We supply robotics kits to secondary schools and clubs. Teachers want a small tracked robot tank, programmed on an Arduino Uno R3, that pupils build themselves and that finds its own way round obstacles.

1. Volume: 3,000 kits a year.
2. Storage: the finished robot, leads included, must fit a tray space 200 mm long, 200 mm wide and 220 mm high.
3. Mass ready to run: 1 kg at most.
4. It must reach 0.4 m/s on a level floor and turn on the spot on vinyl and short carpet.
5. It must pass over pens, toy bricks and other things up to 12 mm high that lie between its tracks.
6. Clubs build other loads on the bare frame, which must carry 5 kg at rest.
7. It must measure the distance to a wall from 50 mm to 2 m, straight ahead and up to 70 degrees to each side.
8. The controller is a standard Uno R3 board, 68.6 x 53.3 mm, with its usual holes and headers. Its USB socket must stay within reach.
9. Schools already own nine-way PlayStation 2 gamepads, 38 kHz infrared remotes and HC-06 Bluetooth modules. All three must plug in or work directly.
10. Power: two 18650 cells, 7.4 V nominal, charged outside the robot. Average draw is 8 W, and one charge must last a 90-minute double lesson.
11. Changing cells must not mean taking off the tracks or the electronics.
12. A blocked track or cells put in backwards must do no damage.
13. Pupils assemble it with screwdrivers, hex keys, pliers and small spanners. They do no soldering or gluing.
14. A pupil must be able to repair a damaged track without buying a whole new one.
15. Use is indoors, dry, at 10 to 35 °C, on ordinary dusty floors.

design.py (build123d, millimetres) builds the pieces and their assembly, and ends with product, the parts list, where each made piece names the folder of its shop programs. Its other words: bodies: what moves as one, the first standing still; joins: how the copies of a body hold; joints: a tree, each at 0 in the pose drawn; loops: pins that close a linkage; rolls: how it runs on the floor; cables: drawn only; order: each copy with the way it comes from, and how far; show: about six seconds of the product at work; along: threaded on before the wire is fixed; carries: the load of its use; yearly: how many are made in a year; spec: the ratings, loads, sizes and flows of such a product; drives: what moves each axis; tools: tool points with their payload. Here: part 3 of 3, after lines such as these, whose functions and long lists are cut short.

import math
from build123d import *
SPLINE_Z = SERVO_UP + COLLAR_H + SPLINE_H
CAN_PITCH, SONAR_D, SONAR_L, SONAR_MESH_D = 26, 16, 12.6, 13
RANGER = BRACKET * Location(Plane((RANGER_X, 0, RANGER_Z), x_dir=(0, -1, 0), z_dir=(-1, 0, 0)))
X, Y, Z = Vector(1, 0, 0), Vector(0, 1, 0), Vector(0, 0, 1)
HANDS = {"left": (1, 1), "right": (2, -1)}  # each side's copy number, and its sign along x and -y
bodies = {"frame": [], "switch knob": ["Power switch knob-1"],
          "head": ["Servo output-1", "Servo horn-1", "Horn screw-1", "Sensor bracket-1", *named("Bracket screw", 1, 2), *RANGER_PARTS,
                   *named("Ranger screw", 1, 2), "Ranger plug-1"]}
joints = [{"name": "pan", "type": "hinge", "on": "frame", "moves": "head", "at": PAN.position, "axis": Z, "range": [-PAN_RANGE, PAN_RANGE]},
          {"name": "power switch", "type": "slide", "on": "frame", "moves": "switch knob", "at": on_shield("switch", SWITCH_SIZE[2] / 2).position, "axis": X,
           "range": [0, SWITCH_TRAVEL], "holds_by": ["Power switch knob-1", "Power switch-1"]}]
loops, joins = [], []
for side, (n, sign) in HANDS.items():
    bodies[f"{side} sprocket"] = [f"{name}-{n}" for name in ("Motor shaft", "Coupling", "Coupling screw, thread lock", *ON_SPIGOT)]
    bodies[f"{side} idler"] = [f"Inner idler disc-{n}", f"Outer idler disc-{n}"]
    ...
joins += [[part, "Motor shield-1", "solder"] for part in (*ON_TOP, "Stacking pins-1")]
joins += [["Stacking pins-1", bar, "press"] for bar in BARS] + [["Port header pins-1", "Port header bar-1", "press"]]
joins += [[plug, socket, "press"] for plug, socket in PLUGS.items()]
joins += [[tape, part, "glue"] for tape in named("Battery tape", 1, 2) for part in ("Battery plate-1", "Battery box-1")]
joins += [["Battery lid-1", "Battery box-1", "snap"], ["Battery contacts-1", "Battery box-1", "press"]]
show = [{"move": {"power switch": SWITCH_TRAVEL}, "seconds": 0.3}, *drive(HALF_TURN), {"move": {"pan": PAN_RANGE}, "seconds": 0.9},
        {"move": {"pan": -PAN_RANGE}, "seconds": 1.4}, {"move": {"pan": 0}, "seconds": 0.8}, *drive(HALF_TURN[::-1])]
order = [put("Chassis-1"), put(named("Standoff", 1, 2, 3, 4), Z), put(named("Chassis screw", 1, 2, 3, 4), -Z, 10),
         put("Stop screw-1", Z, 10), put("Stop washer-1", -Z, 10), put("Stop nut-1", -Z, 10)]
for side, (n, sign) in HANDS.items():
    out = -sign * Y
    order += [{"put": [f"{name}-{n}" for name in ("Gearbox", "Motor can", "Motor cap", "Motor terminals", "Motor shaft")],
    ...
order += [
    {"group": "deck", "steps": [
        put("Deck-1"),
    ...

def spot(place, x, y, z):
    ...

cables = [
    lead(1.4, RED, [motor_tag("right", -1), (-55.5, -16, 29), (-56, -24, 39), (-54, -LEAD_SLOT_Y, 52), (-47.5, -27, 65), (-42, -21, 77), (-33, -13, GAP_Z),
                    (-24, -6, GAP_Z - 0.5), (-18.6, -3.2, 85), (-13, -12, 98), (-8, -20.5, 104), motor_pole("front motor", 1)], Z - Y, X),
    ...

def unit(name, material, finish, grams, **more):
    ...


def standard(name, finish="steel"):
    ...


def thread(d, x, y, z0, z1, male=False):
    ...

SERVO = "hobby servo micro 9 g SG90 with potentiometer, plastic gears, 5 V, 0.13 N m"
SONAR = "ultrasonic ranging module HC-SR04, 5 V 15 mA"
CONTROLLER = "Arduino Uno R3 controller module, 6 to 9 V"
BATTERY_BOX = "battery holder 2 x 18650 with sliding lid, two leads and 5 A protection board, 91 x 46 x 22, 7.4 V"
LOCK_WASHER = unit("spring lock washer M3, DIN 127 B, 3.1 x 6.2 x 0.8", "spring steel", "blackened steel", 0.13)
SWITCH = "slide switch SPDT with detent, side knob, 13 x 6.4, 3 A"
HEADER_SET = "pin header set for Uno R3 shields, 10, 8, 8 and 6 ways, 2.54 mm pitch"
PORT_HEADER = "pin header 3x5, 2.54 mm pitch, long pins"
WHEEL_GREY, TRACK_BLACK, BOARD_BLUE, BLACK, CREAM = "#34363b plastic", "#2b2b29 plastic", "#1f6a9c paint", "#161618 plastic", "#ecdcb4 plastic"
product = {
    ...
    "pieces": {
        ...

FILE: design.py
        "Adapter nut": standard("ISO4032 M3"),
        "Servo case": unit(SERVO, "ABS", "#2448c8 plastic", 8.3),
        "Servo output": unit(SERVO, "acetal (POM)", "white plastic", 0.7, threads=[thread(2, 0, 0, SPLINE_Z, SPLINE_Z - 4.5)]),
        "Servo screw": standard("ISO7045 M2x8"),
        "Servo nut": standard("ISO4032 M2"),
        "Servo horn": unit("cross horn for micro servos, 20-tooth spline", "acetal (POM)", "white plastic", 0.45),
        "Horn screw": standard("ISO7045 M2x5"),
        "Bracket screw": standard("TAPPING 1.7x6"),
        "Ranger board": unit(SONAR, "FR4", BOARD_BLUE, 2.8),
        "Ranger transducer": unit(SONAR, "aluminium", "aluminium", 2),
        "Ranger mesh": unit(SONAR, "steel", "#3a3a3a paint", 0.1),
        "Ranger crystal": unit(SONAR, "steel", "steel", 0.5),
        "Ranger header": unit(SONAR, "PBT and brass", BLACK, 0.9),
        "Ranger screw": standard("TAPPING 1.7x6"),
        "Ranger plug": unit("crimp plug 1x4, 2.54 mm pitch", "PBT and brass", BLACK, 0.6),
        "Board spacer": unit("round spacer M2.5 x 2, bore 2.7, outside 5, nylon", "PA6", BLACK, 0.03),
        "Board screw": standard("ISO4762 M2.5x10", "blackened steel"),
        "Board nut": standard("ISO4032 M2.5"),
        "Controller board": unit(CONTROLLER, "FR4", "#17506e paint", 12),
        "Controller sockets": unit(CONTROLLER, "PBT and brass", BLACK, 8),
        "Controller USB shell": unit(CONTROLLER, "steel", "steel", 4.7),
        "Controller USB tongue": unit(CONTROLLER, "PBT", "white plastic", 0.2),
        "Controller reset button": unit(CONTROLLER, "PA6", "#b8302c plastic", 0.1),
        "Power plug": unit("DC barrel plug 5.5 x 2.1, right-angle, centre positive, 3 A", "PVC and brass", "#232326 plastic", 4.5),
        "Stacking pins": unit(HEADER_SET, "brass", "steel", 1.25),
        "Ten-pin bar": unit(HEADER_SET, "PBT", "white plastic", 0.2),
        "Eight-pin bar": unit(HEADER_SET, "PBT", "#e8c830 plastic", 0.16),
        "Six-pin bar": unit(HEADER_SET, "PBT", BLACK, 0.12),
        "Gamepad socket": unit("PlayStation 2 controller socket, 9 ways, upright", "PBT and brass", "#1c1c1f plastic", 7),
        "Radio socket": unit("pin header, female 1x4, 2.54 mm pitch", "PBT and brass", "#ecd040 plastic", 0.4),
        "Infrared receiver": unit("infrared receiver VS1838B, 38 kHz, 5 V", "steel", "steel", 0.5),
        "Power switch": unit(SWITCH, "steel", "steel", 1.5),
        "Power switch knob": unit(SWITCH, "acetal (POM)", "#2a2b2e plastic", 0.15),
        "Two-pin socket": unit("wire socket JST S2B-PH-SM4-TB, 2 A", "PA6 and brass", CREAM, 0.35),
        "Motor plug": unit("keyed wire plug JST PHR-2, 2 A", "PA6 and brass", "white plastic", 0.2),
        "Battery socket": unit("wire socket JST B2PS-VH, 10 A", "PA6 and brass", "white plastic", 0.7),
        "Battery plug": unit("keyed wire plug JST VHR-2N, 10 A", "PA6 and brass", "white plastic", 0.9),
        "Six-pin socket": unit("wire socket JST BM06B-GHS-TBT", "PA6 and brass", "#f2ead6 plastic", 0.25),
        "Servo header": unit("pin header 1x3, 2.54 mm pitch, straight, red", "PBT and brass", "#b8302c plastic", 0.18),
        "Servo plug": unit("servo lead plug 1x3, 2.54 mm pitch", "PBT and brass", BLACK, 0.45),
        "Four-pin header": unit("pin header 1x4, 2.54 mm pitch, straight", "PBT and brass", "#4a78d0 plastic", 0.24),
        "Jumper header": unit("pin header 1x3, 2.54 mm pitch, straight", "PBT and brass", BLACK, 0.18),
        "Jumper": unit("jumper with handle, 2.54 mm pitch, 3 A", "PBT and brass", "#f07c48 plastic", 0.15),
        "Port header bar": unit(PORT_HEADER, "PBT", BLACK, 0.3),
        "Port header pins": unit(PORT_HEADER, "brass", "steel", 0.75),
        "Stop screw": standard("ISO4762 M3x8", "blackened steel"),
        "Stop washer": LOCK_WASHER,
        "Stop nut": standard("ISO4032 M3"),
        "Battery washer": LOCK_WASHER,
        "Battery screw": standard("ISO7045 M3x6"),
        "Battery tape": unit("double-sided acrylic foam tape 58 x 10 x 0.5", "foam", BLACK, 0.2),
        "Battery box": unit(BATTERY_BOX, "ABS", "#19191a plastic", 26),
        "Battery contacts": unit(BATTERY_BOX, "spring steel", "steel", 2),
        "Battery lid": unit(BATTERY_BOX, "ABS", "#19191a plastic", 6.5),
        "Cell": unit("lithium-ion cell 18650, 3.7 V 2.6 Ah", "steel", "#3a6ab0 plastic", 47),
    },
    "bodies": bodies,
    "joins": joins,
    "joints": joints,
    "loops": loops,
    "drives": [*[{"joint": f"{side} sprocket", "by": [f"Gearbox-{n}", f"Motor shaft-{n}"], "rated": 0.074, "peak": 0.12, "speed": 1200}
                 for side, (n, _) in HANDS.items()],
               {"joint": "pan", "by": ["Servo case-1", "Servo output-1"], "rated": 0.043, "peak": 0.13, "speed": 460}],  # rated at a third of stall
    "rolls": {"along": -X, "wheels": []},  # it runs on its tracks and steers by their difference in speed; no wheel meets the floor
    "tools": [{"on": "Ranger transducer-1", "at": spot(RANGER, -CAN_PITCH / 2, 0, SONAR_L), "payload_kg": 0}],
    "carries": [{"on": ["Chassis-1"], "newtons": 49}],  # 5 kg at rest on the chassis, not on the deck
    "cables": cables,
    "order": order,
    "show": show,
    "spec": {"size": [165, 175, None], "grams": 800, "volts": 7.4, "watts": 8},
}
